We want a small round robot vacuum for people in flats who would never pay for a clever one. It sweeps, sucks and wipes hard floors (tile, laminate, vinyl) by wandering about on its own. One button, no app, no map. It sells for about $30, so we can pay a contract maker $9 each, and we expect 100,000 a year. Their line is ordinary hand assembly, so it has to be hard to put together wrongly.

It must get under sofas and kitchen units: at most 70 mm high and 260 mm across, not counting anything soft that sticks out, and under 750 g. We rate it at 3.7 W running, for an hour on a charge. It charges from any USB-C phone charger in under 4 hours. It should keep moving at 0.1 m/s or better until the battery is flat. It has to pick up dust, hair, sugar and fine sand, and hold 30 g of it. Round things miss corners, so there it should reach dust at least 15 mm outside its own body.

It mustn't drive off a stair. When it runs into a wall or a chair leg it should notice at a push of 2 N or less, and turn away. People will lean a hand on it, say 5 kg anywhere on top, and it should survive that. Emptying the dust and washing the cloth must need no tools. Changing the battery may take a household screwdriver.

The designer's answer:

I work from the limits: 0.75 kg is 7.4 N on the floor. A 5 kg hand makes that 56 N, and near the edge one wheel can take all of it. An hour at 3.7 W is 3.7 Wh. One lithium cell of 3.7 V and 1,200 mAh holds 4.4 Wh, so a single 18650 does it. Two cells would add 38 g and more cost for energy nobody asked for.

**What goes in the middle**

The cheapest drive is one swivelling unit near the centre, with one motor. It loses on two counts. A 130 motor with its shaft is 34 mm long before it has gears or a wheel, so the unit's turning circle takes the floor where the bin should stand. And with one motor I can't choose which way it turns. I take two driven wheels, 174 mm apart, and a caster in front.

That leaves the middle for the bin, 53 x 98 mm, straight over a 56 x 6 mm suction slot. The wheel motors lie fore and aft beside it; set across, they would run into it. Going outward come the leads, an 18 mm gear case and a 12 mm wheel. The wheel's outer corner is then 101 mm from the centre, about where the underside begins to rise. With the rising edge and the wall, the body comes to 230 mm.

Height is decided by the fan. With its axis level, the spiral round a 50 mm impeller is at least 54 mm high, and between floor clearance and walls I have about 50. So the motor stands upright behind the bin, from 13 to 38 mm above the floor, with the impeller over it, then the bin's shelf at 52 and the lid at 62.

**Moving 750 g on toy motors**

Rolling takes about 0.4 N, the damp cloth up to 0.7 N at most and usually half that, bristles and nozzle a little more. Call it 1 N, or 0.01 N m at each 40 mm wheel. A 130 motor runs at 7,000 rpm and the wheel wants under 90. Spur gears would need four stages of about 3 to 1. A single-start worm on a 30-tooth wheel, then 12 teeth on 32, gives 80 to 1 with three moulded pieces. It wastes power (I reckon 37 % efficiency) but it also holds the wheel when the motor is off. Bought gear motors would be simpler, but $9 doesn't stretch to two more.

Each wheel gets 0.022 N m rated and 0.07 stalled. Stalled, the pair could push with 2 x 0.07 / 0.02 = 7 N. The tyres slip at 0.8 x 7.4 = 5.9 N at most, so on the floor they slip first. The final gear's teeth see 0.07 / 0.008 = 9 N from the motor.

The axle is 3 mm steel, and the wheel's middle overhangs the case by 9 mm. Under 56 N that is 56 x 9 / 2.65 = 190 MPa, and cold-drawn C10C yields at about 300. A 2 mm axle would see about 640 MPa and bend. It is cold headed, because a collar locates the final gear and turning that from thicker bar wastes metal.

The caster's 14 mm roller trails its swivel by 5 mm. The cloth hangs on a plate that floats on two posts with light springs, about 0.7 N on the floor. Fixed to the base, it would lift the wheels on an uneven tile.

**Getting the dirt in**

Two side brushes of 42 mm radius stand at the front corners and reach 20 mm past the body there. Two motors would be the easy way. One N20 gear motor with a pair of gears and two round rubber belts turns them in opposite directions for less money. I expect 8 mN m a brush; the belts pass 14 even when aged, and slip if a brush jams.

The impeller turns at about 10,000 rpm, a tip speed of 26 m/s, which is good for roughly 1.2 x 26² / 2 = 406 Pa with the air shut off. I estimate 1.5 l/s in use. Through 56 x 6 mm that is 4.5 m/s, enough for sugar and fine sand. A soft nozzle round the slot, its blade 0.8 mm off the floor, lets the air in mainly from the front. A rubber flap closes the bin's inlet when the fan stops. Below the filter the bin holds about 0.12 litre.

The bin seals on two foam gaskets that push up with some 4 N. The lid holds it down by two sprung catches and opens at a finger notch.

**Walls and stairs**

The bumper covers about 68 degrees each side of straight ahead. Slotted arms slide on two posts, and two tongues at the nose make the guide 56 mm long. A hit at the lower edge acts about 25 mm below the arms. With a friction of 0.3 the guide would jam only if it were shorter than 2 x 0.3 x 25 = 15 mm. Two springs and two microswitches trip it after 1.3 mm at about 1 N. Fully in, at 3 mm, it still stands 1.2 mm ahead of the base.

Three infrared sensors look down, one at the nose and one ahead of each wheel. The front one is 25 mm ahead of the caster's contact, which gives 0.14 s at full speed. Just after backing up the caster still points forward, and that shrinks to 15 mm and 0.08 s.

**Making and assembling it**

At 100,000 a year all rigid plastic pieces are injection moulded: ABS for shells, ducts and bin, mostly 1.4 to 1.8 mm thick with about 1 degree of draft; acetal for the wheels, the impeller and most pieces that turn or carry a shaft; PA6 for the caster's roller and the gears that mesh with acetal; PP for the brush hubs. Gaskets, cloth and flap are die cut.

Everything is built up on the base: nozzle, sensors, caster and mop plate, then wheel drives, fan, brush drive and board. The leads lie in forks on the base and the top shell carries none. Cell, charging, motor, sensor and switch plugs come in five sizes, so those groups can't be swapped. The bumper slides in from the front, and six screws from below close the shells. The cell has its own plug behind a door with one screw.

**Check against the brief**

The model that follows doesn't yet have what I ask for under dirt, hand and assembly. All three hold up its release.

- Size: met as drawn, 230 mm across of 260 allowed and 62.5 mm high over the button of 70.
- Mass: estimated at 640 g as modelled, 110 under the limit; to be weighed with the larger bin and shells and the clutches.
- Power: missed by a little on paper. Fan 0.55 A, brushes 0.15, wheels 0.3 and electronics 0.025 make 1.025 A, or 3.8 W against 3.7, so the controller must pulse the fan down by those 25 mA.
- Run time: met on paper from a new cell, 1.2 / 1.0 = 1.2 hours with the fan so pulsed. Once it has lost more than a sixth it falls short of the hour; if that must last for years, an 18650 of more capacity has to go in, and from 1.5 Ah up it must charge at more than 0.5 A to stay under 4 hours.
- Charging: met on paper; 1.2 Ah at 0.5 A is 2.4 hours, and up to an hour of tail makes 3.4 of the 4 allowed. The socket's CC resistors let any USB-C charger feed it.
- Speed: to be tested, as the margin is thin. 0.18 m/s unloaded; with the cell down to 3.0 V about 0.12 at 0.01 N m on each wheel, and 0.11 if the cloth drags with its full 0.7 N.
- Corners: met, 20 mm where 15 are asked. Along a straight side wall the bristles stop 5 mm short.
- Pick-up and wiping: to be tested. I don't expect it to lift rice.
- 30 g of dirt: met for sand or sugar, which fill at most 40 ml of the 120. Missed for mixed dust, which at about 0.25 g/ml fills the bin right up to the filter at 30 g and leaves the air no way through; pure fluff fills it sooner. The bin must grow into the 7 mm of height and 30 mm of width that the brief still allows, and the shells with it, but the brushes must still reach 15 mm past them; how far has to be worked out and tested.
- Stairs: to be tested on dark floors, in sunlight, and for stopping within the 15 mm that a turned caster leaves. Nothing looks backward, so the controller reverses it only a short way, and never for more than half as long as it has driven straight ahead since its last turn, as only that floor is sure to be there and its speed varies between 0.11 and 0.18 m/s.
- Push of 2 N: met on paper head-on, about 1 N. To be tested at the bumper's ends, where a chair leg pushes mostly sideways. Play in the arms' slots lets the bumper turn about the far post there, which moves the near switch's lever up to 2.2 mm.
- 5 kg hand: missed if the hand also shoves the cleaner along, as a tread then grips with up to 0.8 x 56 = 45 N and I expect the final gear to stand about 12, which puts 12 x 0.02 / 0.008 = 30 N on its teeth, about where acetal yields. Each wheel needs a slip clutch that lets go at about 7 N at the tread, or 7 x 0.02 = 0.14 N m, twice what the stalled motor gives; it adds pieces and cost, and where it fits between gear and tread has to be worked out. Pressed straight down, the axle holds; lid, top shell, bumper, button, caster, gear case and its screws are to be tested. An adult standing on it puts some 340 N on each wheel and bends the axles.
- Emptying and washing: met, no tools; lid and bin cover unclip, and the cloth peels off its hook tape. Battery: met, one cross-head screw.
- Hard to assemble wrongly: met only in part. The final gear goes on the left and right axles opposite ways round. The wrong way round, or on the other side's axle, it would fit in a plain case and miss the pinion, so a rib in the gear case keeps it 4 to 5 mm out of its seat and the cover can't close. The compound gear still fits either way round, and the wrong way round its pinion misses the final gear; the case must get a collar that lets in its 4.6 mm hub but not its 7.3 mm pinion. Either geared pulley of the brush drive also fits upside down and then misses the other, so that the left brush stands still; each needs a bore that goes on from one end only. The fan's motor has the same shape as the wheels' slower ones and must come clearly marked. The four motor plugs are alike in shape, and so are the three sensor plugs and the two switch plugs. Each has a colour of its own, shared with its header, red on the left and blue on the right. A colour doesn't stop a hurried hand, so lead lengths and a test at the end of the line must sort out the rest.
- $9: not costed. Before release it needs a priced parts list and the maker's quote, with the clutches and the larger bin. The plain motors with moulded gears, the shared brush motor and the single cell serve it.

Two more weak spots come from the price, and the buyer has still to be asked about them. The wheels have no springs. And turns are only timed, so its path drifts.

design.py (build123d, millimetres) builds the pieces and their assembly, and ends with product, the parts list, where each made piece names the folder of its shop programs. Its other words: bodies: what moves as one, the first standing still; joins: how the copies of a body hold; joints: a tree, each at 0 in the pose drawn; stops: copies that meet at the end of a range; couples: gears, screws, belts and cables; followers: pushed along until they touch; rolls: how it runs on the floor; springs: their two ends; cables: drawn only; order: each copy with the way it comes from, and how far; show: about six seconds of the product at work; along: threaded on before the wire is fixed; in_place: wound, tied or threaded where it sits; limbs: a latch, tab or flap that bends as part of its piece; yearly: how many are made in a year; spec: the ratings, loads, sizes and flows of such a product; turn: leaves its place by turning; drives: what moves each axis; tools: tool points with their payload. Part 1 of 3:

FILE: design.py
"""Slim round robot vacuum cleaner, 230 x 62: two worm-driven wheels, a caster, two belt-driven side brushes, a fan and a sprung bumper.

x points forward, y to the left and z up, from the floor under the centre. Shells and covers are built about that centre.
"""
import math

from build123d import *


# ---- Skin
R, H = 115, 62  # body radius and height
SKIRT_Z = 15.5  # lower edge of the white wall
WALL = 1.8
DRAFT, RIB_DRAFT = 1, 0.5
DECK_R = 98.6  # edge of the flat deck
GROOVE_R, GROOVE_Z = (102.6, 106.6), 59  # floor of the groove between deck and rim
RIM_R = (108.4, 111.2, 114.2)  # inner edge, crest and outer edge of the rim
SEAM_X, SEAM_GAP = 39.8, 3.5  # the white wall ends here; the bumper begins one gap further
FRONT_R = 106.3  # the shell's wall behind the bumper
FRONT_WINDOW_Y, FRONT_WINDOW_Z = 66, 33  # its opening for the bumper's pegs and pushers, whose upper edge guides the bumper's tongues
LID_X, LID_R, LID_GAP = -6, 75, 0.5
RECESS_Z = 57.5  # floor under the lid
NOTCH_X, NOTCH_R = -69, 22  # finger notch
CATCH_X, CATCH_Y, CATCH_Z = -11, 54.7, 47  # the lid's two catches stand beside the bin, where its gaskets push, and off centre, so that the lid goes on one way only
CATCH_W, CATCH_T, CATCH_PLAY, BARB, CATCH_NOSE = (16, 7), 1.2, 0.2, 1.2, 3.5  # width at root and tip, thickness, gap to the ledge, and height and length of the barb
TAB_ARC, CENTRING_ANGLES = 8, (72, 112, -72, -112)  # the lid's front tab, and the ribs that centre it
BUTTON_X, BUTTON_D = 87.5, 12.8
BUTTON_TRAVEL, BUTTON_PLAY = 0.25, 0.3  # the switch's stroke, and the play beyond each end of it
GRILLE_Y, GRILLE_Z, GRILLE_R = 37, 43.5, 114.3  # half width, top and face of the grille
SLOT_ROWS, SLOT_TOP, SLOT_PITCH, SLOT_H = 8, 41, 3.3, 1.7
GRILLE_BARS = (-22, -7.2, 7.2, 22)
HEARTS = ((0, 29.6, 10.6), (-28.2, 26.8, 6.2), (28.2, 26.8, 6.2))  # y, z and radius of the raised rings

# ---- Base
BASE_Z, BASE_R, BASE_FLAT_R = 8, 112.9, 103  # underside, widest radius, flat of the underside
BASE_FRONT_R = 110.8  # behind the bumper, so that a wall never meets the base
FLOOR_Z = BASE_Z + WALL
BASE_EDGE_Z, BASE_RIM_Z, BASE_LIP_Z = 13.5, 15.2, 19.5
PILLARS = [(x, s * y) for x, y in ((80, 50), (11, 92), (-64, 68)) for s in (1, -1)]  # shell screws
PILLAR_Z, PILLAR_WEB = 48, 2
BOSS_D, PILOT_D, CLEAR_D = 5.5, 2.1, 2.9  # for 2.6 thread-forming screws
SLOT_X, SLOT_L, SLOT_W = 28, 56, 6  # suction slot: 1.5 l/s rise through it at 4.5 m/s
SCRAPER_T, SCRAPER_FLANGE, SCRAPER_Z, MOUTH_Z = 1.3, 1.2, 0.8, 4  # the soft nozzle: wall, flange, and the floor gap of its blade and of its front lip
MOP_X, MOP_SIZE, MOP_T = -42, (40, 110, 8), 3  # a flat piece's size of three numbers is length, width and corner radius
MOP_PAD, MOP_PAD_T, MOP_PLATE_T = (15, 100), 1, 1.5
MOP_PLATE_Z = MOP_T + MOP_PAD_T + MOP_PLATE_T  # its upper face
MOP_Y, MOP_TOWER_Z, MOP_DROP = 40, 24, 1  # its two guides; it floats from so far under the floor up to the base
MOP_SPRING_D, MOP_SPRING_WIRE, MOP_SPRING_COILS, MOP_SPRING_L, MOP_SPRING_FREE = 8, 0.5, 9, 12, 14
FORK_X, FORK_Y, WIRE_Z = 62, 42, 31  # the fork under the brush bracket through which each side's leads run, and their lowest core
CHANNEL_Y, CHANNEL_FORKS = 55.5, ((38, 1), (38, -1), (-42, 1))  # their way between the bin's pocket and the gear cases; x and side of its forks
SENSORS = ((100, 0), (26, 92), (26, -92))  # drop sensors
SENSOR_SIZE, SENSOR_PINS = (5.8, 10.2, 7), (-2, 0, 2)  # TCRT5000
SENSOR_HOOK_Z = FLOOR_Z + SENSOR_SIZE[2] + 0.25  # underside of its hooks, which leave room to close over a tall one
SOCKET_ANGLE, SOCKET_W, SOCKET_H, SOCKET_BACK = 124, 12, 6, 103  # charging socket
CELL_X, CELL_Y, CELL_Z, CELL_D = -78, (-45, 23), 20.3, 18.6  # 18650 cell with its protection board and sleeve
BOX_W, BOX_Y, CELL_PAD, CELL_PAD_T = 20, 48, (10, 50, 2), 1.5  # battery box, inside; beyond the cell it is a bay for the plug
BOX_TOP = CELL_Z + CELL_D / 2 + 1.6
CONNECTOR, CONNECTOR_Y, CONNECTOR_PITCH, CONNECTOR_GRIP = (10.4, 5.6, 11), 39, 2.5, 4  # the cell's socket hangs in the bay's roof, mouth down; its plug stands out by the grip
DOOR_W, DOOR_Y, DOOR_T, DOOR_SCREW_Y, DOOR_EAR_Z = 24, 50, 2, 55, 12.3
DOOR_NECK_W, DOOR_RIB_X, DOOR_RIB_H, TONGUE_W, TONGUE_L = 11, 7.9, 3, 14, 4

# ---- Wheel drives; in a gear case x points forward, y up and z along the axle
WHEEL_X, WHEEL_Y, WHEEL_R, WHEEL_W, WHEEL_RIM_R = -20, 87, 20, 12, 17.5
TREADS, SPOKES, TYRE_STRETCH = 20, 6, 0.4
CASE_Y, CASE_HALF, CASE_WALL = 69, 9, 1.4
CASE_X, CASE_H = (-10.2, 46.6), (-10.1, 22.1)
CASE_SCREWS, CASE_PEGS, CASE_EARS = ((-3.4, 15.3), (28, -4.9)), ((11, 19.9), (40, -7.9)), (-14.5, 51)
EAR_Y, CASE_SEAT = (-2.5, 0.7), 2
MODULE, WORM_D, WORM_L, WORM_CHAMFER = 0.5, 6, 10.5, 1
WORM_THINNER, WORM_DEDENDUM = 0.16, 1.5 * MODULE  # room in the thread for the wheel's straight teeth, as they swell and as the load lifts the wheel on its pin
WORM_TEETH, PINION_TEETH, FINAL_TEETH, SHIFT = 30, 12, 32, 0.3
WHEEL_RATIO = WORM_TEETH * FINAL_TEETH / PINION_TEETH  # 80 to 1: 7000 rpm give 0.18 m/s
COMPOUND_X = MODULE * (PINION_TEETH + FINAL_TEETH) / 2 - 0.05  # a little close, as the load takes up the bearings' play outward
WORM_Y = (MODULE * WORM_TEETH + WORM_D) / 2
MOTOR_X, WORM_GAP, HUB_END = 20, 2.1, 6  # motor's front; from there to the worm; half length of the gears' hubs
AXLE_D, AXLE_IN, AXLE_OUT, AXLE_POINT = 3, 9.5, 20, 0.3
COLLAR_D, COLLAR_T = 4.6, 1  # the axle's collar, up to which the final gear is pressed
FINAL_END = HUB_END - COLLAR_T / 2
WORM_FACE, FINAL_FACE = (-1.7, 1.2), (2.3, FINAL_END)
MOTOR_D, MOTOR_FLATS, MOTOR_L, MOTOR_TAB, MOTOR_SHAFT_D = 20.1, 15.1, 25, 6.6, 2  # 130 motor
MOTOR_SHAFT_L, MOTOR_TAIL_D = 9, 10.8  # seats leave room for the FA-130's rear boss of 10 and the stub of its shaft
AXLE_GRIP_D, MOTOR_GRIP_D = 2.98, 1.98  # the knurls carry the torque, so the hubs are pressed on lightly: 16 and 22 MPa round them

# ---- Caster
CASTER_X, TRAIL, ROLLER_R, ROLLER_W, PIN_GRIP_D = 80, 5, 7, 8, 1.94
WELL_R, WELL_Z, STEM_D, STEM_Z = 14, 18, 6, 29

# ---- Side brushes
BRUSH_X, BRUSH_Y, BRUSH_R = 64, 68, 42
TUFTS, TUFT_D, TUFT_SLOPE, TUFT_ROOT_R, TUFT_ROOT_Z, TUFT_PHASE = 8, 2, 14, 5.5, 7.85, 22.5
HUB_Z, HUB_FLOOR_Z, HUB_R = (3.4, 12.4), (6.5, 8), 10.4
DISH_R, DISH_Z, TOWER_Z = 15, 13, 43.6  # the hub's recess and its tower
SPINDLE_D, SPINDLE_FLAT = 6.6, 2.2  # brush shaft at its pulley; its flat from the axis
PRONG_R, PRONG_BARB, PRONG_Z, SLIT_W = 2.15, 0.4, (4.4, 19), 1.7  # the shaft's split end, on which a brush snaps
BELT_D, BELT_Z, DRIVE_D, PULLEY_D, VEE = 2, 45.9, 14, 18, 40  # pulleys at the cord's middle, and the angle of their grooves
DRIVE_X, DRIVE_MODULE, DRIVE_TEETH = 58, 0.8, 25
DRIVE_Y = DRIVE_MODULE * DRIVE_TEETH / 2
BRACKET_Z, BRACKET_T, BRACKET_Y, GEAR_Z, PULLEY_TOP = 38, 1.6, 26, 41.4, 48
TRAY_Y, GUARD_X, GUARD_Y = 57, 14, 43  # the bracket's tray and front wall, from its middle, keep the leads off gears and belts
N20_SIZE, N20_SCREWS = (10, 12), (-4.5, 4.5)

# ---- Bumper but for its skin
STROKE = 3
GUIDE_X, GUIDE_Y, ARM_Z, GUIDE_Z, ARM_W = 49, 85, 40, 42.5, 11.6  # posts on which the arms slide, at half the bumper's height
EYE_PLAY = (0.35, 0.85)  # inward and outward of a post: a slanting hit turns the bumper about the far post, and the near one doesn't rub
NOSE_X, NOSE_Y, NOSE_Z, NOSE_T = 103, 11, 30.6, 2  # two tongues at the nose; with the arms they make a guide 56 long, which no high or low hit locks
STOP_Y, STOP_Z = (-50, 0, 50), 51  # ribs that pass a kick to the shell
SPRING_Y, SPRING_Z, SPRING_X = 60, 24, (80.5, 93)
SPRING_D, SPRING_WIRE, SPRING_COILS, SPRING_FREE = 5, 0.3, 10, 16
SWITCH_X, SWITCH_Y, SWITCH_Z, SWITCH_HOLE = 91, 28, 21, 3.25
SWITCH_T, SWITCH_HINGE = 5.8, (-5.4, 5.3)
LEVER_L, LEVER_ANGLE, PUSH_AT = 19, 12.5, 16  # the levers point outward and trip after 1.3; a hit on the bumper's very end moves them 2.2

# ---- Fan
FAN_X, FAN_Z, FAN_WALL, FAN_TOP = -48, 38, 1.4, 47.8
FAN_SCREWS = [(x, y) for x in (24, -10) for y in (40, -40)]  # from the fan's axis
VOLUTE_R, VOLUTE_STEP, OUTLET_X, INLET_D = 27, 2, -50, 24
IMPELLER_R, IMPELLER_Z, IMPELLER_H, BLADES, BLADE_ANGLES = 25, 40.3, 6.5, 7, (20, 23)
IMPELLER_TOP = FAN_Z + MOTOR_SHAFT_L + 1  # its hub is closed, and stops on the shaft's end

# ---- Dust bin
BIN_X, BIN_Y, BIN_R, BIN_Z, BIN_TOP, BIN_WALL = (-9, 44), 49, 9, 11.9, 58.4, 1.4
SHELF_X, SHELF_Y, SHELF_R, SHELF_Z = -67, 30, 12, 52
LEDGE_Z, LEDGE, CHIMNEY_Z = 46, 1.5, 30
POCKET_PLAY, POCKET_Z = 0.6, 16
SCOOP_W, SCOOP_Y, SCOOP_Z = 24, 69, 45  # finger scoops, 16 clear beside the cover's ears
HOOK_W, HOOK_Z, EAR_OUT, THUMB_TAB = 8, 48.5, 3.2, (6, 20)  # the cover's hooks, which hang in the finger scoops, its ears over them, and its tab at the back
FILTER_TOP, FILTER_GRID, FILTER_CLOTH, FILTER_T = 51, (3, 5), (49.4, 94.4, 7.2), 0.5
FRAME_Z = LEDGE_Z + FILTER_T  # the cloth's edge lies between frame and ledge, and seals them
FLAP_X, FLAP_SIZE, FLAP_T, FLAP_ROOT_X = 32.2, (16.6, SLOT_L + 2, 2), 0.3, 37
FLAP_OPEN = 35  # degrees by which the running fan lifts it
INLET_GASKET = (SLOT_W + 9, SLOT_L + 9, 6), (SLOT_W + 1, SLOT_L + 1, 2.5)
GASKET_T, GASKET_GAP = 2, 1.35  # skinned polyether foam of 25 kg/m3 that gives at 4 kPa, and the gap that it is squeezed into
FAN_GASKET_D, FAN_GASKET_T, FAN_GASKET_GAP = 34, 3, 2.05  # thicker, as more pieces add to this gap

# ---- Board
BOARD_Z, BOARD_T, BOARD_X, BOARD_Y, BOARD_R = 50.4, 1.6, 64, 44, 103
BOARD_SCREWS = [(x, s * y) for x, y in ((85, 17), (78, 39)) for s in (1, -1)]  # on posts of the base
TACT_H, LAMP_Y = 5, 4.5  # the lamps stand beside the switch, inside the button
SERIES = {  # JST connectors: pitch, end beyond the last pin, back, front, height of the header and of the plug in it, pin, hole
    "XH": (2.5, 2.45, 3.4, 2.35, 7, 9.8, 0.64, 0.95), "PH": (2, 1.95, 2.8, 1.7, 6, 8, 0.64, 0.75), "ZH": (1.5, 1.5, 2.2, 1.3, 4.5, 5.6, 0.5, 0.7)}
KINDS = {"Cell": ("XH", 3), "Charge": ("XH", 2), "Two-way": ("PH", 2), "Three-way": ("PH", 3), "Switch": ("ZH", 2)}  # cell, supply, motors, sensors and switches can't be mixed up
PLUGS = {  # x, y and kind, along the board's open edges
    "front drop": (99, 0, "Three-way"), "charge": (98.4, 9.6, "Charge"), "cell": (96.5, 19.8, "Cell"), "brush": (99, -9.6, "Two-way"), "fan": (97, -19.4, "Two-way"),
    "left motor": (94.5, 29.3, "Two-way"), "left drop": (91, 37.8, "Three-way"), "left bumper": (85, 40.5, "Switch"),
    "right motor": (94.5, -29.3, "Two-way"), "right drop": (91, -37.8, "Three-way"), "right bumper": (85, -40.5, "Switch"),
}

UP = (Align.CENTER, Align.CENTER, Align.MIN)
DOWN = (Align.CENTER, Align.CENTER, Align.MAX)
CUT, KEEP = Mode.SUBTRACT, Mode.INTERSECT


# ---------------------------------------------------------------- Features that many pieces use
def tan(degrees):
    return math.tan(math.radians(degrees))


def polar(radius, degrees, centre=(0, 0)):
    return centre[0] + radius * math.cos(math.radians(degrees)), centre[1] + radius * math.sin(math.radians(degrees))


def outline(corners, plane=Plane.XY):
    """A sketch through corners (u, v); a third number rounds that corner."""
    with BuildSketch(plane) as sketch:
        Polygon(*[corner[:2] for corner in corners], align=None)
        for u, v, radius in (corner for corner in corners if len(corner) == 3):
            fillet(sketch.vertices().sort_by_distance((u, v, 0))[0], radius)
    return sketch.sketch


def panel(x0, x1, y0, y1, r=0):
    """A rectangle with corners of radius r."""
    with BuildSketch() as sketch:
        with Locations(((x0 + x1) / 2, (y0 + y1) / 2)):
            RectangleRounded(abs(x1 - x0), abs(y1 - y0), r) if r else Rectangle(abs(x1 - x0), abs(y1 - y0))
    return sketch.sketch


def turned(corners, arc=360):
    """A profile (r, z) revolved about z, evenly to both sides of +x."""
    with BuildPart() as body:
        revolve(outline(corners, Plane.XZ.rotated((0, 0, -arc / 2))), Axis.Z, arc)
    return body.part


def drafted(sketch, z0, z1, draft=DRAFT):
    """A sketch at z0, extruded to z1 and narrowing on the way."""
    face, way = sketch.face().moved(Location((0, 0, z0))), 1 if z1 > z0 else -1
    with BuildPart() as body:
        extrude(face if face.normal_at().Z * way > 0 else -face, abs(z1 - z0), taper=draft)
    return body.part


def eased(solid, z, radius=0.4):
    """A pocket's tool with the edges of its floor at z rounded."""
    return solid.fillet(radius, solid.edges().filter_by_position(Axis.Z, z - 0.01, z + 0.01))


def block(x0, x1, y0, y1, z0, z1, r=0, draft=DRAFT):
    """A rectangular pad, rib or pocket of these sizes at z0."""
    return drafted(panel(x0, x1, y0, y1, r), z0, z1, draft)


def pin(d, z0, z1, at=(0, 0), draft=RIB_DRAFT):
    """A round boss or hole, d across at z0 and narrowing toward z1."""
    tip = d / 2 - abs(z1 - z0) * tan(draft)
    return turned([(0, z0), (d / 2, z0), (tip, z1), (0, z1)]).moved(Location((*at, 0)))


def bore(d, z0, z1, at=(0, 0), lead=0.3, draft=0):
    """A seat or small hole from z0 to z1, with a lead-in at z0."""
    way, end = 1 if z1 > z0 else -1, d / 2 - abs(z1 - z0) * tan(draft)
    return turned([(0, z0), (d / 2 + lead, z0), (d / 2, z0 + way * lead), (end, z1), (0, z1)]).moved(Location((*at, 0)))


def pilot(z0, z1, at=(0, 0)):
    """The cored hole for a thread-forming screw that enters at z0."""
    return bore(PILOT_D, z0, z1, at, draft=RIB_DRAFT)


def across(corners, width, plane=Plane.XZ):
    """A side outline, extruded evenly to both sides of its plane."""
    with BuildPart() as body:
        extrude(outline(corners, plane), width / 2, both=True)
    return body.part


def gear_outline(module, teeth, shift=0.0, phase=0.0, thinner=0.06):
    """Involute teeth of 20 degrees, each thinner by its share of the backlash; a tooth stands at phase."""
    pitch, angle = module * teeth / 2, math.radians(20)
    base, tip, root = pitch * math.cos(angle), pitch + module * (1 + shift), pitch - module * (1.25 - shift)
    involute = lambda a: math.tan(a) - a
    thick = module * (math.pi / 2 + 2 * shift * math.tan(angle)) - thinner
    half = lambda r: math.degrees(thick / 2 / pitch + involute(angle) - involute(math.acos(min(base / r, 1))))
    foot = base if base > root + 0.1 else root
    flank = (foot, (foot + tip) / 2, tip)
    with BuildSketch() as sketch:
        with BuildLine():
            for k in range(teeth):
                at, after = phase + k * 360 / teeth, phase + (k + 1) * 360 / teeth
                for side in (-1, 1):
                    ThreePointArc(*[polar(r, at + side * half(r)) for r in flank])
                    if foot > root:
                        Line(polar(root, at + side * half(foot)), polar(foot, at + side * half(foot)))
                Line(polar(tip, at - half(tip)), polar(tip, at + half(tip)))
                Line(polar(root, at + half(foot)), polar(root, after - half(foot)))
        make_face()
    return sketch.sketch


# ---------------------------------------------------------------- Top shell, lid, button, grille, bumper
def rim_corners():
    """The crowned rim that shell and bumper share, from inside to outside."""
    return [(RIM_R[0], H - 0.3, 1.4), (RIM_R[1], H + 0.05, 8), (RIM_R[2], H - 0.3, 1.6)]


def seam_side(x, way):
    """All that lies behind (-1) or ahead of (1) a bumper seam, whose upper corner is rounded."""
    lean = tan(DRAFT)
    return across([(x + (SKIRT_Z - 5) * lean, 5), (x - (H - SKIRT_Z) * lean, H + 0.3, 2), (way * 130, H + 0.3), (way * 130, 5)], 260)


def shell_body(inset):
    """The solid inside the shell's skin, so far in from it."""
    top, groove, low = H - inset, GROOVE_Z - inset, SKIRT_Z - bool(inset)
    rim = [(RIM_R[0] + inset * 0.6, top, 0.6), (RIM_R[2] - inset, top, 0.6)] if inset else rim_corners()
    with BuildPart() as body:
        add(turned([(GROOVE_R[0] + 1, low), (GROOVE_R[0] + 1, groove), (GROOVE_R[1] + inset * 0.6, groove, 1.2), *rim, (R - inset, low)]))
        add(seam_side(SEAM_X - inset, -1), mode=KEEP)
        add(turned([(0, top), (DECK_R - inset / 3, top, 4), (GROOVE_R[0] - inset / 3, groove, 2), (FRONT_R - inset, groove, 0.6), (FRONT_R + 0.45 - inset, low), (0, low)]))
    return body.part


def shell_wells(grow):
    """The lid's recess, the bin's pocket with its step and finger scoops, and the finger notch, grown by a wall or a part of it."""
    more, top = POCKET_PLAY + grow, H - 0.5 if grow else H + 0.5
    with BuildPart() as wells:
        add(eased(pin(2 * (LID_R + LID_GAP + grow), top, RECESS_Z - grow, (LID_X, 0), DRAFT), RECESS_Z - grow))
        add(block(BIN_X[0] - more, BIN_X[1] + more, -BIN_Y - more, BIN_Y + more, BIN_TOP, POCKET_Z - (not grow), BIN_R + more))
        add(block(SHELF_X - more, BIN_X[0] + 20, -SHELF_Y - more, SHELF_Y + more, BIN_TOP, SHELF_Z - more, SHELF_R + more))
        for side in (1, -1):
            add(block(sum(BIN_X) / 2 - SCOOP_W / 2 - grow, sum(BIN_X) / 2 + SCOOP_W / 2 + grow, side * (BIN_Y - 12), side * (SCOOP_Y + grow), BIN_TOP, SCOOP_Z - grow, 10 + grow, 2))
        if grow:
            add(pin(2 * (NOTCH_R + grow), top, RECESS_Z - grow, (NOTCH_X, 0), 15))
    return wells.part


def finger_notch():
    return pin(2 * NOTCH_R + 0.3, H + 0.5, SHELF_Z - POCKET_PLAY + 0.3, (NOTCH_X, 0), 15)


def grille_outline(grow, low=SKIRT_Z - 0.3):
    """The grille seen from behind: upright sides with draft, round upper corners."""
    y, z = GRILLE_Y + grow, GRILLE_Z + grow
    foot = y + (z - low) * tan(DRAFT)
    return outline([(-foot, low), (foot, low), (y, z, 4 + grow), (-y, z, 4 + grow)], Plane.YZ)


def shell_openings():
    """The cut-outs in the shell's lower edge: grille, bumper works and charging socket."""
    arch = lambda y, z: outline([(-y - 0.6, 5), (y + 0.6, 5), (y, z, 1), (-y, z, 1)], Plane.YZ)
    with BuildPart() as openings:
        extrude(Pos(-100, 0, 0) * grille_outline(0, 5), 60, dir=(-1, 0, 0))
        extrude(Pos(76, 0, 0) * arch(FRONT_WINDOW_Y, FRONT_WINDOW_Z), 84, dir=(1, 0, 0))
        for side in (1, -1):
            extrude(Pos(SEAM_X + 4, side * GUIDE_Y, 0) * arch(ARM_W / 2 + 1.8, GUIDE_Z + 1), 116, dir=(1, 0, 0))
        extrude(Rot(0, 0, SOCKET_ANGLE) * Pos(110, 0, 0) * arch(SOCKET_W / 2 + 0.4, SKIRT_Z + SOCKET_H + 0.2), 90, dir=(*polar(1, SOCKET_ANGLE), 0))
    return openings.part


def about_lid(angles):
    return [Location((LID_X, 0, 0), (0, 0, angle)) for angle in angles]


def make_top_shell():
    under, edge, half = H - WALL, CATCH_Y + CATCH_PLAY, CATCH_W[0] / 2
    with BuildPart() as room:
        add(shell_body(WALL))
        add(shell_wells(WALL), mode=CUT)
    with BuildPart() as shell:
        add(shell_body(0))
        add(room.part, mode=CUT)
        add(shell_wells(0), mode=CUT)
        add(finger_notch(), mode=CUT)
        add(shell_openings(), mode=CUT)
        add(pin(FAN_GASKET_D + 2, SHELF_Z, FAN_TOP, (FAN_X, 0), 0), mode=CUT)  # air opening over the fan
        for side in (1, -1):  # ledges for the lid's catches, and their slots, with a lead-in and room behind for the lid to tilt
            add(block(CATCH_X - half - 3, CATCH_X + half + 1, side * edge, side * (edge + 1.7), RECESS_Z - 1, CATCH_Z, draft=RIB_DRAFT))
            slot = (CATCH_X - half - 2.5, CATCH_X + half, side * (CATCH_Y - CATCH_T - 1.8), side * (edge - 0.02))
            add(block(*slot, RECESS_Z, CATCH_Z, draft=0), mode=CUT)
            add(block(slot[0] - 0.7, slot[1] + 0.7, slot[2] - side * 0.7, slot[3] + side * 0.7, RECESS_Z, RECESS_Z - 0.8, draft=45), mode=CUT)
        with Locations(*about_lid([0])):  # slot for the lid's tab
            add(turned([(LID_R - 2.8, RECESS_Z + 0.2), (LID_R + 0.23, RECESS_Z + 0.2), (LID_R + 0.23, CATCH_Z), (LID_R - 2.8, CATCH_Z)], TAB_ARC + 0.6), mode=CUT)
        with Locations(*about_lid(CENTRING_ANGLES)):  # low ribs leave the lid 0.15 of play
            add(turned([(LID_R + 0.12, RECESS_Z - 0.5), (LID_R + 1, RECESS_Z - 0.5), (LID_R + 1, under + 0.6), (LID_R + 0.16, under - 0.8)], 2))
        with Locations((BUTTON_X, 0)):  # the button's guide, with a lead-in, and its hole
            add(turned([(8.2, under + 0.5), (10, under + 0.5), (9.9, 56), (9.1, 56), (8.27, 57)]))
            add(bore(BUTTON_D + 0.5, H, under - 0.1, lead=0.25), mode=CUT)
        with Locations((BRUSH_X, BRUSH_Y), (BRUSH_X, -BRUSH_Y)):  # keep the brush shafts and belts in place while a brush is off
            add(pin(8, under + 0.5, BELT_Z))
            add(pin(5.8, BELT_Z, under), mode=CUT)
        with Locations(*PILLARS):  # screw bosses
            add(pin(BOSS_D, under + 0.5, PILLAR_Z))
            add(pilot(PILLAR_Z, under), mode=CUT)
    return shell.part


def catch_taper():
    """The side outline of the lid's catches, extruded right across it."""
    x, tip, (root_w, tip_w) = CATCH_X - LID_X, CATCH_Z - CATCH_NOSE, CATCH_W
    return across([(x - root_w / 2, H - WALL), (x + root_w / 2, H - WALL), (x + tip_w / 2, tip), (x - tip_w / 2, tip)], 2 * R)


def make_lid():
    """Its catches bend by 1, to 0.9 % of strain, and hold some 20 N against the gaskets' 4; a pull of about 10 N at the notch opens them."""
    under, tip, x, root_w = H - WALL, CATCH_Z - CATCH_NOSE, CATCH_X - LID_X, CATCH_W[0]
    hook = [(CATCH_Y - CATCH_T, under), (CATCH_Y, under), (CATCH_Y, CATCH_Z + 0.14), (CATCH_Y + BARB, CATCH_Z + 0.14 - BARB * tan(30)),
            (CATCH_Y + BARB, CATCH_Z - 0.9), (CATCH_Y - 0.2, tip), (CATCH_Y - CATCH_T + 0.15, tip)]
    with BuildPart() as catches:  # tapered, so that they find their slots and leave them as the lid tilts
        for side in (1, -1):
            add(across([(side * y, z) for y, z in hook], 4 * root_w, Plane.YZ))
        add(catch_taper(), mode=KEEP)
    with BuildPart() as tab:  # clocks the lid
        add(turned([(LID_R - 1.3, RECESS_Z), (LID_R - 0.05, RECESS_Z), (LID_R - 0.08, RECESS_Z - 2), (LID_R - 1.27, RECESS_Z - 2)], 2 * TAB_ARC))
        half = LID_R * tan(TAB_ARC / 2)
        add(across([(-half, RECESS_Z), (half, RECESS_Z), (half - 2.5, RECESS_Z - 2), (2.5 - half, RECESS_Z - 2)], 3 * LID_R, Plane.YZ), mode=KEEP)
    with BuildPart() as lid:
        add(turned([(0, H), (LID_R - 0.05, H, 0.6), (LID_R, under), (LID_R - 0.05, RECESS_Z), (LID_R - 1.3, RECESS_Z), (LID_R - 1.35, under, 0.6), (0, under)]))
        with Locations(Rotation(0, 0, 180)):  # the skirt is open at the finger notch
            add(turned([(LID_R - 2, under), (LID_R + 1, under), (LID_R + 1, RECESS_Z - 1), (LID_R - 2, RECESS_Z - 1)], 32), mode=CUT)
        add(block(x - root_w / 2 - 1, x + root_w / 2 + 1, -R, R, RECESS_Z - 1, under), mode=CUT)  # and where the mould's slides reach the barbs
        add([catches.part, tab.part])
        with Locations((0, 0, BIN_TOP + BIN_WALL)):  # ribs that hold the bin down on its gaskets
            with GridLocations(1, 44, 1, 2):
                Box(110, 1, 1, align=UP)
            with GridLocations(38, 1, 3, 1):
                Box(1, 94, 1, align=UP)
    return lid.part


def make_button():
    """Translucent grey: the two lamps under it show running, charging and a flat cell. z = 0 is the board's top; the stem sits over the switch's plunger, and the skirt takes a blow."""
    board = BOARD_Z + BOARD_T
    top, flange, skirt, r = H - board, H - WALL - BUTTON_PLAY - board, BUTTON_TRAVEL + BUTTON_PLAY, BUTTON_D / 2
    stem = [(2.95, top - 1, 0.3), (2.9, TACT_H - 0.8), (2.15, TACT_H - 0.8), (2.05, TACT_H), (1.3, TACT_H), (1.25, top - 1, 0.3)]
    with BuildPart() as button:
        add(turned([(0, top + 0.45), (2, top + 0.45, 12), (r - 0.05, top + 0.15, 0.5), (r, flange), (7.85, flange), (7.97, skirt), (6.9, skirt), (6.75, flange - 1.2, 0.4),
                    (r - 1.2, flange - 1.2), (r - 1.25, top - 1, 0.5), *stem, (0, top - 1)]))
    return button.part


def heart(y, z, r):
    """A plump heart round (y, z), as a sketch of the grille's face."""
    with BuildSketch() as shape:
        with BuildLine():
            ThreePointArc((y - r * 0.94, z + r * 0.34), (y, z - r), (y + r * 0.94, z + r * 0.34))
            for side in (1, -1):
                ThreePointArc((y + side * r * 0.94, z + r * 0.34), (y + side * r * 0.5, z + r * 0.86), (y, z + r * 0.58))
        make_face()
    return shape.sketch


def make_grille():
    face = Plane.YZ.offset(-100)
    band = lambda inner, outer: turned([(inner, 10), (outer, 10), (outer, 50), (inner, 50)], 60).rotate(Axis.Z, 180)
    with BuildSketch() as rings:
        for y, z, r in HEARTS:
            add(heart(y, z, r + 0.6))
            add(heart(y, z - 0.1, r - 1.1), mode=CUT)
    with BuildSketch() as bars:
        with Locations(*[(y, 30) for y in GRILLE_BARS]):
            Rectangle(1.6, 30)
        add(heart(*HEARTS[0]), mode=CUT)
    with BuildSketch() as slots:
        with Locations(*[(0, SLOT_TOP - k * SLOT_PITCH) for k in range(SLOT_ROWS)]):
            SlotOverall(2 * GRILLE_Y - 4, SLOT_H)
        add([bars.sketch, rings.sketch], mode=CUT)
    with BuildPart() as relief:
        extrude(face * rings.sketch, 20, dir=(-1, 0, 0))
        add(band(GRILLE_R - 0.5, GRILLE_R + 0.6), mode=KEEP)
    with BuildPart() as flange:  # lies behind the shell's wall
        extrude(Pos(-100, 0, 0) * grille_outline(3), 20, dir=(-1, 0, 0))
        extrude(Pos(-100, 0, 0) * grille_outline(-1.6, 10), 20, dir=(-1, 0, 0), mode=CUT)
        add(band(GRILLE_R - 3.2, GRILLE_R - 1.75), mode=KEEP)
    with BuildPart() as grille:
        extrude(Pos(-100, 0, 0) * grille_outline(-0.2), 20, dir=(-1, 0, 0))
        add(band(GRILLE_R - 1.9, GRILLE_R), mode=KEEP)
        extrude([face * f for f in slots.faces() if f.area > 2], 20, dir=(-1, 0, 0), mode=CUT)
        add([relief.part, flange.part])
    return grille.part


def along_x(solid, x, y, z):
    """Turns a feature drawn along z so that it lies along x, with its origin at (x, y, z)."""
    return solid.moved(Location((x, y, z), (0, 90, 0)))


def bumper_eye(side):
    """The slot in an arm, as the bumper stands out."""
    r = BOSS_D / 2
    return panel(GUIDE_X - r, GUIDE_X + r + STROKE, side * (GUIDE_Y - r - EYE_PLAY[0]), side * (GUIDE_Y + r + EYE_PLAY[1]), r)


def make_bumper():
    push_x, push_y = SWITCH_X + SWITCH_HINGE[1] + PUSH_AT * tan(LEVER_ANGLE) + 0.2, SWITCH_Y + SWITCH_HINGE[0] + PUSH_AT
    tail, half, root, seat = GUIDE_X - 5.5, ARM_W / 2, 101, SPRING_X[1]
    edge = [(3.4, root), (3.25, seat), (1.85, seat), (1.75, seat - 6.5), (1, seat - 8)]
    with BuildPart() as rib:  # two of these, crossed, make a spring's peg, which doesn't sink the skin
        add(block(-4, 4, -0.7, 0.7, root, seat - 8, draft=RIB_DRAFT))
        add(across([*edge, *[(-u, z) for u, z in edge[::-1]]], 2), mode=KEEP)
    with BuildPart() as works:  # arms, tongues, spring pegs, pushers and stop ribs
        for side in (1, -1):
            y = side * (GUIDE_Y + (EYE_PLAY[1] - EYE_PLAY[0]) / 2)
            with BuildPart(mode=Mode.PRIVATE) as arm:
                extrude(outline([(tail, y - half, 4), (R, y - half - 1), (R, y + half + 1), (tail, y + half, 4)], Plane.XY.offset(ARM_Z)), 3, dir=(0, 0, 1))
                add(across([(tail - 1, ARM_Z + 2), (R, ARM_Z + 2.7), (R, ARM_Z + 4), (tail - 1, ARM_Z + 4)], 2 * R), mode=CUT)
                add(drafted(bumper_eye(side), ARM_Z, ARM_Z + 4, 0), mode=CUT)
            add(arm.part)
            add(along_x(block(-NOSE_T / 2 - 0.1, NOSE_T / 2 + 0.1, -3, 3, R, NOSE_X, draft=RIB_DRAFT), 0, side * NOSE_Y, NOSE_Z + NOSE_T / 2 + 0.05))
            add([along_x(rib.part.rotate(Axis.Z, angle), 0, side * SPRING_Y, SPRING_Z) for angle in (0, 90)])
            add(along_x(block(-2, 5, -side * 1.4, side * 0.13, R, push_x, draft=RIB_DRAFT), 0, side * push_y, SWITCH_Z + SWITCH_T / 2))
        for y in STOP_Y:
            add(along_x(block(-5, 5, -0.65, 0.65, R, math.sqrt(FRONT_R**2 - y**2) + STROKE + 0.6, draft=RIB_DRAFT), 0, y, STOP_Z))
        add(pin(2 * R - WALL, SKIRT_Z, H, draft=DRAFT), mode=KEEP)
    with BuildPart() as bumper:
        add(turned([(GROOVE_R[1] + 0.35, GROOVE_Z + 0.7), *rim_corners(), (R, SKIRT_Z + 0.1), (R - WALL, SKIRT_Z), (RIM_R[2] - WALL, GROOVE_Z + 0.4, 0.6)], 170))
        add(seam_side(SEAM_X + SEAM_GAP, 1), mode=KEEP)
        add(works.part)
    return bumper.part


# ---------------------------------------------------------------- Base and what hangs under it
def base_dish(inset):
    """The solid above the base's underside, so far in from it; it is set back behind the bumper."""
    front = BASE_FRONT_R - inset
    with BuildPart() as setback:
        add(turned([(front - 0.2, 0), (R + 5, 0), (R + 5, H + 1), (front - 0.9, H + 1), (front, BASE_EDGE_Z)], 170))
        add(block(SEAM_X - inset, 2 * R, -2 * R, 2 * R, 0, H + 1, draft=0), mode=KEEP)
    with BuildPart() as dish:
        add(turned([(0, BASE_Z + inset), (BASE_FLAT_R - inset / 4, BASE_Z + inset, 8), (BASE_R - inset, BASE_EDGE_Z + inset * 0.55), (BASE_R - inset - (-0.6 if inset else 0.9), H), (0, H)]))
        add(setback.part, mode=CUT)
    return dish.part


def tall_posts():
    """x, y and top of the posts that carry the fan, the brush drive, the bumper and the board."""
    pairs = [(x, s * y, top) for x, y, top in ((DRIVE_X, BRACKET_Y, BRACKET_Z), (GUIDE_X, GUIDE_Y, GUIDE_Z)) for s in (1, -1)]
    return [(FAN_X + x, y, FAN_Z) for x, y in FAN_SCREWS] + pairs + [(x, y, BOARD_Z) for x, y in BOARD_SCREWS]


def wire_fork(gap, top):
    """A rib across the leads' way along x, with a slot that they are pressed into."""
    half, low = gap / 2, WIRE_Z - 0.7
    with BuildPart() as fork:
        add(block(-0.85, 0.85, -half - 2.6, half + 2.6, FLOOR_Z - 0.5, top, draft=RIB_DRAFT))
        add(across([(-half, low), (half, low), (half + 0.1, top - 1), (half + 1, top), (-half - 1, top), (-half - 0.1, top - 1)], 4, Plane.YZ), mode=CUT)
    return fork.part


def door_outline(grow):
    return panel(CELL_X - DOOR_W / 2 - grow, CELL_X + DOOR_W / 2 + grow, -DOOR_Y - 2.5 * grow, DOOR_Y + grow, 3)


def door_neck(grow):
    """From the door to its screw's ear."""
    half = DOOR_NECK_W / 2 + grow
    return outline([(CELL_X - half - 3, DOOR_Y - 1), (CELL_X + half + 3, DOOR_Y - 1), (CELL_X + half, DOOR_SCREW_Y + half, half - 0.8), (CELL_X - half, DOOR_SCREW_Y + half, half - 0.8)])


def base_hollows():
    """All that is sunk into the base from below."""
    low = BASE_Z - 0.5
    with BuildPart() as hollows:
        with Locations((BRUSH_X, BRUSH_Y), (BRUSH_X, -BRUSH_Y)):
            add(pin(2 * DISH_R, low, DISH_Z, draft=15))
        add(pin(2 * WELL_R, low, WELL_Z, (CASTER_X, 0), DRAFT))
        with Locations(*PILLARS):
            add(pin(7.2, low, PILLAR_Z - PILLAR_WEB))
        for x, y, top in tall_posts():
            add(pin(3.6, low, top - 10.5, (x, y)))
        with Locations((MOP_X, MOP_Y), (MOP_X, -MOP_Y)):  # wells for the mop's springs, and bores for its posts
            add(bore(MOP_SPRING_D + 1, BASE_Z, MOP_PLATE_Z + MOP_SPRING_L, lead=0.5, draft=DRAFT))
            add(bore(BOSS_D + 0.8, MOP_PLATE_Z + MOP_SPRING_L, MOP_TOWER_Z, draft=RIB_DRAFT))
        add(block(CELL_X - BOX_W / 2, CELL_X + BOX_W / 2, -BOX_Y, BOX_Y, low, CELL_Z + CELL_D / 2, 2))
        for side in (1, -1):  # ribs at the cell's ends
            add(block(CELL_X + side * 4.9, CELL_X + side * 6.3, CELL_Y[0] - 0.5, -BOX_Y - 1, CELL_Z + CELL_D / 2, CELL_Z - 4, draft=RIB_DRAFT), mode=CUT)
            add(block(CELL_X + side * 5, CELL_X + side * (BOX_W / 2 + 1), CELL_Y[1] + 0.5, CELL_Y[1] + 2, CELL_Z + CELL_D / 2, CELL_Z - 4, draft=RIB_DRAFT), mode=CUT)
        add([drafted(shape(0.3), low, BASE_Z + DOOR_T, 0) for shape in (door_outline, door_neck)])
        add(pin(9.2, low, DOOR_EAR_Z, (CELL_X, DOOR_SCREW_Y), DRAFT))
        add(pilot(DOOR_EAR_Z, DOOR_EAR_Z + 7.5, (CELL_X, DOOR_SCREW_Y)))
        add(block(CELL_X - TONGUE_W / 2 - 0.4, CELL_X + TONGUE_W / 2 + 0.4, -DOOR_Y - 0.3, -BOX_Y + 1, low, 13.5))
        with Locations(*SENSORS):  # each window also forms the underside of the two hooks over it
            add(block(-2.1, 2.1, -SENSOR_SIZE[1] / 2 - 0.25, SENSOR_SIZE[1] / 2 + 0.25, low, SENSOR_HOOK_Z + 0.02))
    return hollows.part


def slot_panel(grow):
    """The suction slot, grown by so much."""
    return panel(-SLOT_W / 2 - grow, SLOT_W / 2 + grow, -SLOT_L / 2 - grow, SLOT_L / 2 + grow, 2 + grow)


def wheel_openings(grow, z0, z1):
    return [block(WHEEL_X - WHEEL_R - 0.5 - grow, WHEEL_X + WHEEL_R + 0.5 + grow, s * (WHEEL_Y - 7.2 - grow), s * (WHEEL_Y + 7.2 + grow), z0, z1, 2 + grow) for s in (1, -1)]


def base_openings():
    """All that is cut through the base from above."""
    low = BASE_Z - 0.5
    with BuildPart() as openings:
        add(wheel_openings(0, 13.2, low))
        with Locations((SLOT_X, 0)):  # for the scraper and its flange
            add(drafted(slot_panel(SCRAPER_T), FLOOR_Z, low, 0))
            add(drafted(slot_panel(SCRAPER_T + SCRAPER_FLANGE), BIN_Z - GASKET_GAP, BIN_Z - GASKET_GAP - 1, 0))
        add(block(CELL_X - TONGUE_W / 2 - 0.4, CELL_X + TONGUE_W / 2 + 0.4, -DOOR_Y - TONGUE_L - 2, -DOOR_Y, 12.5, FLOOR_Z))  # the door's tongue lies here
        with Locations((CELL_X, CONNECTOR_Y)):  # the cell's socket snaps in here
            add(block(-CONNECTOR[0] / 2 - 0.15, CONNECTOR[0] / 2 + 0.15, -CONNECTOR[1] / 2 - 0.15, CONNECTOR[1] / 2 + 0.15, BOX_TOP, BOX_TOP - 1.6))
        with Locations((BRUSH_X, BRUSH_Y), (BRUSH_X, -BRUSH_Y)):
            add(pin(SPINDLE_D + 0.3, TOWER_Z, DISH_Z - 0.5))
    return openings.part


def caster_bore():
    return pin(STEM_D + 0.3, WELL_Z, STEM_Z - 0.3, (CASTER_X, 0))


def make_base():
    root = FLOOR_Z - 0.5  # bosses and ribs start inside the floor
    brushes = [(BRUSH_X, s * BRUSH_Y) for s in (1, -1)]
    ears = [(WHEEL_X + x, s * CASE_Y) for x in CASE_EARS for s in (1, -1)]
    guides = [(GUIDE_X, s * GUIDE_Y) for s in (1, -1)]
    wide, long = SENSOR_SIZE[:2]
    with BuildPart() as works:
        with Locations(*brushes):
            add(pin(2 * (DISH_R + WALL) - 0.8, root, DISH_Z + WALL, draft=15))
            add(pin(SPINDLE_D + 3.6, DISH_Z, TOWER_Z))
        with Locations((CASTER_X, 0)):
            add(pin(2 * (WELL_R + WALL), root, WELL_Z + WALL, draft=DRAFT))
            add(pin(STEM_D + 3.8, WELL_Z, STEM_Z - 0.3))
        with Locations(*PILLARS):
            add(pin(10.2, root, PILLAR_Z + 1.2))
        for x, y, top in tall_posts():
            add(pin(6.4, root, top, (x, y)))
        with Locations((MOP_X, MOP_Y), (MOP_X, -MOP_Y)):
            add(pin(MOP_SPRING_D + 4.2, root, MOP_PLATE_Z + MOP_SPRING_L + 1.6, draft=DRAFT))
            add(pin(BOSS_D + 4, MOP_PLATE_Z + MOP_SPRING_L, MOP_TOWER_Z))
        with Locations(*[Location((FORK_X, s * FORK_Y, 0), (0, 0, -s * 45)) for s in (1, -1)]):
            add(wire_fork(3.4, BRACKET_Z - 0.3))
        with Locations(*[(x, s * CHANNEL_Y) for x, s in CHANNEL_FORKS]):
            add(wire_fork(1.3, BRACKET_Z))
        with Locations(*ears):
            add(pin(6.4, root, WHEEL_R + EAR_Y[0]))
        add(wheel_openings(1.4, root, 13))  # collars round the wheels
        for side in (1, -1):
            add(block(WHEEL_X - 5, WHEEL_X + 40, side * (CASE_Y - CASE_HALF - 1.4), side * (CASE_Y - CASE_HALF - 0.15), root, 12.3))  # fence for the gear case
            add(block(SPRING_X[0] - 1.6, SPRING_X[0] + 0.13, side * (SPRING_Y - 6), side * (SPRING_Y + 4.3), root, SPRING_Z + 6, draft=RIB_DRAFT))  # spring seat, and its cheeks
            for near, far in ((2.7, 4.3), (-2.7, -6.5)):
                add(block(SPRING_X[0] - 1, SPRING_X[0] + 2.4, side * (SPRING_Y + near), side * (SPRING_Y + far), root, SPRING_Z + 6, draft=RIB_DRAFT))
            add(block(NOSE_X - 2, BASE_FRONT_R - 2.2, side * NOSE_Y - 0.9, side * NOSE_Y + 0.9, root, NOSE_Z, draft=RIB_DRAFT))  # carries a tongue of the bumper, and stops a low kick
            add(block(SWITCH_X - 0.7, SWITCH_X + 0.7, side * SWITCH_Y - 3, side * SWITCH_Y + 3, root, SWITCH_Z, draft=RIB_DRAFT))
            with Locations((SWITCH_X, side * (SWITCH_Y - SWITCH_HOLE))):  # a peg and a screw hold each bumper switch
                add(turned([(0, root), (1.8, root), (1.7, SWITCH_Z), (0.97, SWITCH_Z), (0.93, SWITCH_Z + 3.5), (0.6, SWITCH_Z + 4), (0, SWITCH_Z + 4)]))
            add(pin(4.6, root, SWITCH_Z, (SWITCH_X, side * (SWITCH_Y + SWITCH_HOLE))))
            for y in (side * (BIN_Y - 9), side * (BIN_Y - 26)):  # the bin stands on these ribs
                add(block(BIN_X[0] + 6, BIN_X[1] - 8 if abs(y) > SLOT_L / 2 + 8 else SLOT_X - 13, y - 0.6, y + 0.6, root, BIN_Z))
            add(block(FAN_X + side * MOTOR_TAIL_D / 2, FAN_X + side * (MOTOR_TAIL_D / 2 + 1.4), -3, 3, root, FAN_Z - MOTOR_L - 0.3))  # keeps the fan motor from sinking in its sleeve
            add(block(-104, -94, side * (GRILLE_Y + 0.2), side * (GRILLE_Y + 1.9), root, 34, draft=RIB_DRAFT))  # holds the grille's flange out
        for y in GRILLE_BARS:  # and these back its bars
            back = math.sqrt((GRILLE_R - 2.2) ** 2 - (abs(y) + 0.7) ** 2)
            add(block(-back, 12 - back, y - 0.7, y + 0.7, root, 34, draft=RIB_DRAFT))
        with Locations(*guides):  # the bumper's arms slide on these ribs
            add(block(-0.9, 0.9, -ARM_W / 2, ARM_W / 2, root, ARM_Z, draft=RIB_DRAFT))
        with Locations(*SENSORS):
            for side in (1, -1):
                add(block(side * (wide / 2 + 0.1), side * (wide / 2 + 1.3), -4, 4, root, 14.5, draft=RIB_DRAFT))
                hook = [(long / 2 + 0.1, root), (long / 2 + 1.3, root), (long / 2 + 1.05, SENSOR_HOOK_Z + 1.9), (long / 2 + 0.15, SENSOR_HOOK_Z + 1.9),
                        (long / 2 - 0.55, SENSOR_HOOK_Z + 0.5), (long / 2 - 0.55, SENSOR_HOOK_Z), (long / 2 + 0.05, SENSOR_HOOK_Z)]
                add(across([(side * y, z) for y, z in hook], 3, Plane.YZ))
        add(block(CASTER_X + WELL_R + 0.4, SENSORS[0][0] - wide / 2 - 0.5, -4, 4, root, 14.5, draft=RIB_DRAFT))  # ties the front sensor's nest to the caster's well
        with Locations(Rotation(0, 0, SOCKET_ANGLE)):  # the charging socket's cradle
            add(block(SOCKET_BACK, BASE_R, -0.7, 0.7, root, SKIRT_Z))
            for side in (1, -1):
                add(block(SOCKET_BACK + 1, 109.2, side * (SOCKET_W / 2 + 0.1), side * (SOCKET_W / 2 + 1.7), root, SKIRT_Z + SOCKET_H - 1))
        with Locations((SLOT_X, 0)):  # the inlet gasket's seat
            add(drafted(slot_panel(5), root, BIN_Z - GASKET_GAP))
        add(block(CELL_X - BOX_W / 2 - 1.6, CELL_X + BOX_W / 2 + 1.6, -BOX_Y - 1.6, BOX_Y + 1.6, root, BOX_TOP, 3.6))  # battery box
        add(block(CELL_X - DOOR_W / 2 - 2, CELL_X + DOOR_W / 2 + 2, -DOOR_Y - 2.4, DOOR_Y + 2, root, BASE_Z + DOOR_T + WALL, 4.5))
        add(drafted(door_neck(2), root, BASE_Z + DOOR_T + WALL, 0))
        add(pin(12.4, root, DOOR_EAR_Z + 1.6, (CELL_X, DOOR_SCREW_Y), DRAFT))
        add(pin(BOSS_D, DOOR_EAR_Z, DOOR_EAR_Z + 9, (CELL_X, DOOR_SCREW_Y)))
        add(base_dish(WALL / 2), mode=KEEP)
    with BuildPart() as base:
        add(base_dish(0))
        add(base_dish(WALL), mode=CUT)
        with Locations(SENSORS[0]):  # a flat seat for the front sensor, where the floor begins to rise
            add(block(-wide / 2 - 0.3, wide / 2 + 0.3, -long / 2 - 0.6, long / 2 + 0.6, FLOOR_Z + 1, FLOOR_Z), mode=CUT)
        with Locations((0, 0, BASE_LIP_Z)):  # the lip that centres the top shell, cut down for bumper, grille and socket
            Box(3 * R, 3 * R, H, align=UP, mode=CUT)
        add(block(SEAM_X - 3.5, 2 * R, -2 * R, 2 * R, H / 2, BASE_RIM_Z), mode=CUT)
        add(block(-2 * R, -95, -GRILLE_Y - 4, GRILLE_Y + 4, H / 2, BASE_RIM_Z), mode=CUT)
        with Locations(Rotation(0, 0, SOCKET_ANGLE)):
            add(block(110, 2 * R, -SOCKET_W / 2 - 0.3, SOCKET_W / 2 + 0.3, 22, SKIRT_Z), mode=CUT)
        add(works.part)
        add(base_hollows(), mode=CUT)
        add([base_openings(), caster_bore()], mode=CUT)
        with Locations(*PILLARS):
            add(pin(CLEAR_D, PILLAR_Z, PILLAR_Z - PILLAR_WEB, draft=0), mode=CUT)
            add(bore(BOSS_D + 0.15, PILLAR_Z + 1.2, PILLAR_Z, lead=0.5), mode=CUT)
        for x, y, top in tall_posts():
            add(pilot(top, top - 8.5, (x, y)), mode=CUT)
        with Locations(*ears):
            add(pilot(WHEEL_R + EAR_Y[0], FLOOR_Z), mode=CUT)
        with Locations(*guides):  # the posts step down, with a lead-in, where they stand in the arms' eyes
            add(turned([(BOSS_D / 2, ARM_Z), (4, ARM_Z), (4, GUIDE_Z), (BOSS_D / 2 - 0.45, GUIDE_Z), (BOSS_D / 2 - 0.02, GUIDE_Z - 0.45)]), mode=CUT)
        for side in (1, -1):  # pilots for the switches' screws
            add(bore(1.6, SWITCH_Z, FLOOR_Z, (SWITCH_X, side * (SWITCH_Y + SWITCH_HOLE)), draft=RIB_DRAFT), mode=CUT)
        add(pin(5, FLOOR_Z, FLOOR_Z - 0.7, (FAN_X, 0), 30), mode=CUT)  # room for the stub of the fan motor's shaft
    return base.part


def make_battery_door():
    """Two ribs beside the cell and a broad neck let it take the cell's blow in a fall down a stair."""
    top, ear, end = BASE_Z + DOOR_T, (CELL_X, DOOR_SCREW_Y), -DOOR_Y - TONGUE_L
    with BuildPart() as door:
        add([drafted(shape(0), BASE_Z, top, 0) for shape in (door_outline, door_neck)])
        add(pin(8.4, BASE_Z, DOOR_EAR_Z, ear, DRAFT))
        add(pin(5.7, BASE_Z, DOOR_EAR_Z - DOOR_T, ear, DRAFT), mode=CUT)
        add(pin(CLEAR_D, BASE_Z, DOOR_EAR_Z, ear, 0), mode=CUT)
        with Locations((CELL_X - DOOR_RIB_X, 0), (CELL_X + DOOR_RIB_X, 0)):
            add(block(-0.6, 0.6, 4 - BOX_Y, BOX_Y - 1.5, top, top + DOOR_RIB_H))
        tongue = [(-DOOR_Y + 1.6, top - 0.5), (-DOOR_Y + 1.6, FLOOR_Z + 1.8), (end, FLOOR_Z + 1.8), (end, FLOOR_Z + 0.6), (end + 0.8, FLOOR_Z + 0.05), (-DOOR_Y, FLOOR_Z + 0.05), (-DOOR_Y, top - 0.5)]
        with Locations((CELL_X, 0)):
            add(across(tongue, TONGUE_W, Plane.YZ))
    return door.part

def make_scraper():
    """A soft nozzle round the slot: blade and cheeks reach nearly to the floor, so the air comes in fast under the front lip. z = 0 is the underside of its flange, which lies flush in the inlet gasket's seat."""
    wall, floor = SCRAPER_T + 0.045, 1 + GASKET_GAP - BIN_Z
    with BuildPart() as scraper:
        add(drafted(slot_panel(wall + SCRAPER_FLANGE), 0, 1, 0))
        add(drafted(slot_panel(wall), 0, floor + BASE_Z, 0))
        add(drafted(slot_panel(wall), floor + BASE_Z, floor + SCRAPER_Z, 2))
        add(drafted(slot_panel(0.1), floor + SCRAPER_Z, 1, RIB_DRAFT), mode=CUT)
        add(block(1, SLOT_W, -SLOT_L, SLOT_L, floor, floor + MOUTH_Z, draft=10), mode=CUT)
    return scraper.part


def make_mop_plate():
    """Carries the cloth and floats on two posts, so that the wheels keep their load whatever the floor or the cloth. z = 0 is the floor."""
    low, top, tip = MOP_PLATE_Z - MOP_PLATE_T, MOP_TOWER_Z + MOP_DROP, BOSS_D / 2
    with BuildPart() as plate:
        with BuildSketch(Plane.XY.offset(low)):
            RectangleRounded(*MOP_SIZE)
        extrude(amount=MOP_PLATE_T)
        with Locations((0, MOP_Y), (0, -MOP_Y)):
            add(turned([(0, MOP_PLATE_Z), (tip + 0.2, MOP_PLATE_Z), (tip, top - 0.5), (tip - 0.4, top), (0, top)]))
            add(pilot(top, top - 8.5), mode=CUT)
            add(pin(3, low, top - 10), mode=CUT)
    return plate.part


def make_mop_cloth():
    with BuildPart() as cloth:
        with BuildSketch():
            RectangleRounded(*MOP_SIZE)
        extrude(amount=MOP_T)
    return cloth.part


def make_cell_pad():
    with BuildPart() as pad:
        with BuildSketch():
            RectangleRounded(*CELL_PAD)
        extrude(amount=CELL_PAD_T)
    return pad.part


# ---------------------------------------------------------------- Wheel drives
def case_outline(inset):
    (x0, x1), (y0, y1) = CASE_X, CASE_H
    return outline([(x0 + inset, y0 + inset, 10 - inset), (x1 - inset, y0 + inset, 3 - inset), (x1 - inset, y1 - inset, 2 - inset), (x0 + inset, y1 - inset, 6.8 - inset)])


def case_notches(way):
    """The window for the motor's rear bearing and terminals, and half a screw hole in each ear."""
    with BuildPart() as notches:
        add(block(CASE_X[1] - 2, CASE_X[1] + 1, WORM_Y - 8.5, WORM_Y + 8.5, 0, way * 3.4))
        add(block(CASE_X[1] - 2, CASE_X[1] + 1, WORM_Y - MOTOR_TAIL_D / 2, WORM_Y + MOTOR_TAIL_D / 2, 0, way * MOTOR_TAIL_D / 2))
        with Locations(*[Location((x, sum(EAR_Y) / 2, 0), (90, 0, 0)) for x in CASE_EARS]):
            Cylinder(CLEAR_D / 2, 4)
    return notches.part


def case_half(way):
    """What both halves of a gear case share; they meet on z = 0, and this one lies toward way."""
    floor, face = way * (CASE_HALF - CASE_WALL), way * CASE_HALF
    root = floor + way * 0.4
    with BuildPart() as half:
        add(drafted(case_outline(0), 0, face))
        add(eased(drafted(case_outline(CASE_WALL - 0.05), 0, floor), floor), mode=CUT)
        add(block(MOTOR_X - 1.45, MOTOR_X + 0.02, 5, CASE_H[1] - 0.8, root, 0, draft=RIB_DRAFT))  # the motor's front bears on this wall
        add(block(MOTOR_X + 2, CASE_X[1] - 0.8, -1.1, WORM_Y - MOTOR_D / 2, root, 0, draft=RIB_DRAFT))  # and its can on this rib
        add(along_x(bore(6.2, MOTOR_X + 0.1, MOTOR_X - 2, lead=0.1), 0, WORM_Y, 0), mode=CUT)
        add(pin(6, root, way * (HUB_END + 0.25)))
        add(pin(4.6, root, way * (HUB_END + 0.25), (COMPOUND_X, 0)))
        add(turned([(3.6, face - way * 0.4), (4.9, face - way * 0.4), (4.8, face + way * 4.5), (3.7, face + way * 4.5)]))  # dust ring
        add(bore(AXLE_D + 0.2, way * (HUB_END + 0.25), face), mode=CUT)
        add(bore(2, way * (HUB_END + 0.25), way * 8.1, (COMPOUND_X, 0), 0.2), mode=CUT)
        for x, wall in zip(CASE_EARS, (CASE_X[0] + 1, CASE_X[1] - 1)):  # half an ear at each end
            add(block(wall, x + math.copysign(4, x), *EAR_Y, 0, way * 4.5, draft=RIB_DRAFT))
        add(case_notches(way), mode=CUT)
    return half.part


def make_gear_case():
    with BuildPart() as case:
        add(case_half(-1))
        add(block(-9.4, -5, 2, 3, 1 - CASE_HALF, -1, draft=RIB_DRAFT))  # stands where a final gear the wrong way round would turn, so that the cover can't close on it
        with Locations(*CASE_SCREWS):
            add(pin(BOSS_D, 1 - CASE_HALF, 0))
            add(pilot(0, CASE_WALL - CASE_HALF), mode=CUT)
        with Locations(*CASE_PEGS):
            add(turned([(0, 1 - CASE_HALF), (1.55, 1 - CASE_HALF), (1.45, 0), (0.95, 0), (0.95, 2), (0.6, 2.5), (0, 2.5)]))
    return case.part


def make_gear_cover():
    with BuildPart() as cover:
        add(case_half(1))
        with Locations(*CASE_SCREWS):
            add(pin(8.6, CASE_HALF - 1, 0))
            add(pin(5.7, CASE_HALF, CASE_SEAT), mode=CUT)
            add(pin(CLEAR_D, 0, CASE_SEAT, draft=0), mode=CUT)
        with Locations(*CASE_PEGS):
            add(pin(4.1, CASE_HALF - 1, 0))
            add(bore(2.1, 0, CASE_HALF - CASE_WALL, lead=0.2, draft=RIB_DRAFT), mode=CUT)
    return cover.part


def worm_cores():
    """The bore for the shaft, and a pocket in the far end that keeps the wall even."""
    depth = MOTOR_SHAFT_L - WORM_GAP
    return [bore(MOTOR_GRIP_D, 0, depth), pin(MOTOR_SHAFT_D, WORM_L, depth + 1.3, draft=DRAFT)]


def make_worm():
    """One right-hand start; z = 0 is the end toward the motor. Its blind bore stops on the shaft's end."""
    lead, root, tip = math.pi * MODULE, WORM_D / 2 - WORM_DEDENDUM, WORM_D / 2 + 0.9 * MODULE
    half = lambda r: (lead / 2 + WORM_THINNER) / 2 + (r - WORM_D / 2) * tan(20)
    with BuildPart() as turn:
        with BuildLine() as path:
            Helix(lead, lead, WORM_D / 2)
        sweep(outline([(root, -half(root)), (tip + 0.1, -half(tip + 0.1)), (tip + 0.1, half(tip + 0.1)), (root, half(root))], Plane.XZ), path.wire(), is_frenet=True)
    with BuildPart() as worm:
        with Locations(Rotation(0, 0, 45)):
            Cylinder(tip, WORM_L, align=UP)
        chamfer(worm.edges().filter_by(GeomType.CIRCLE), WORM_CHAMFER)  # the thread runs out without a feather edge
        for k in range(-1, math.ceil(WORM_L / lead) + 1):
            with Locations((0, 0, k * lead)):
                add(turn.part, mode=CUT)
        add(worm_cores(), mode=CUT)
    return worm.part
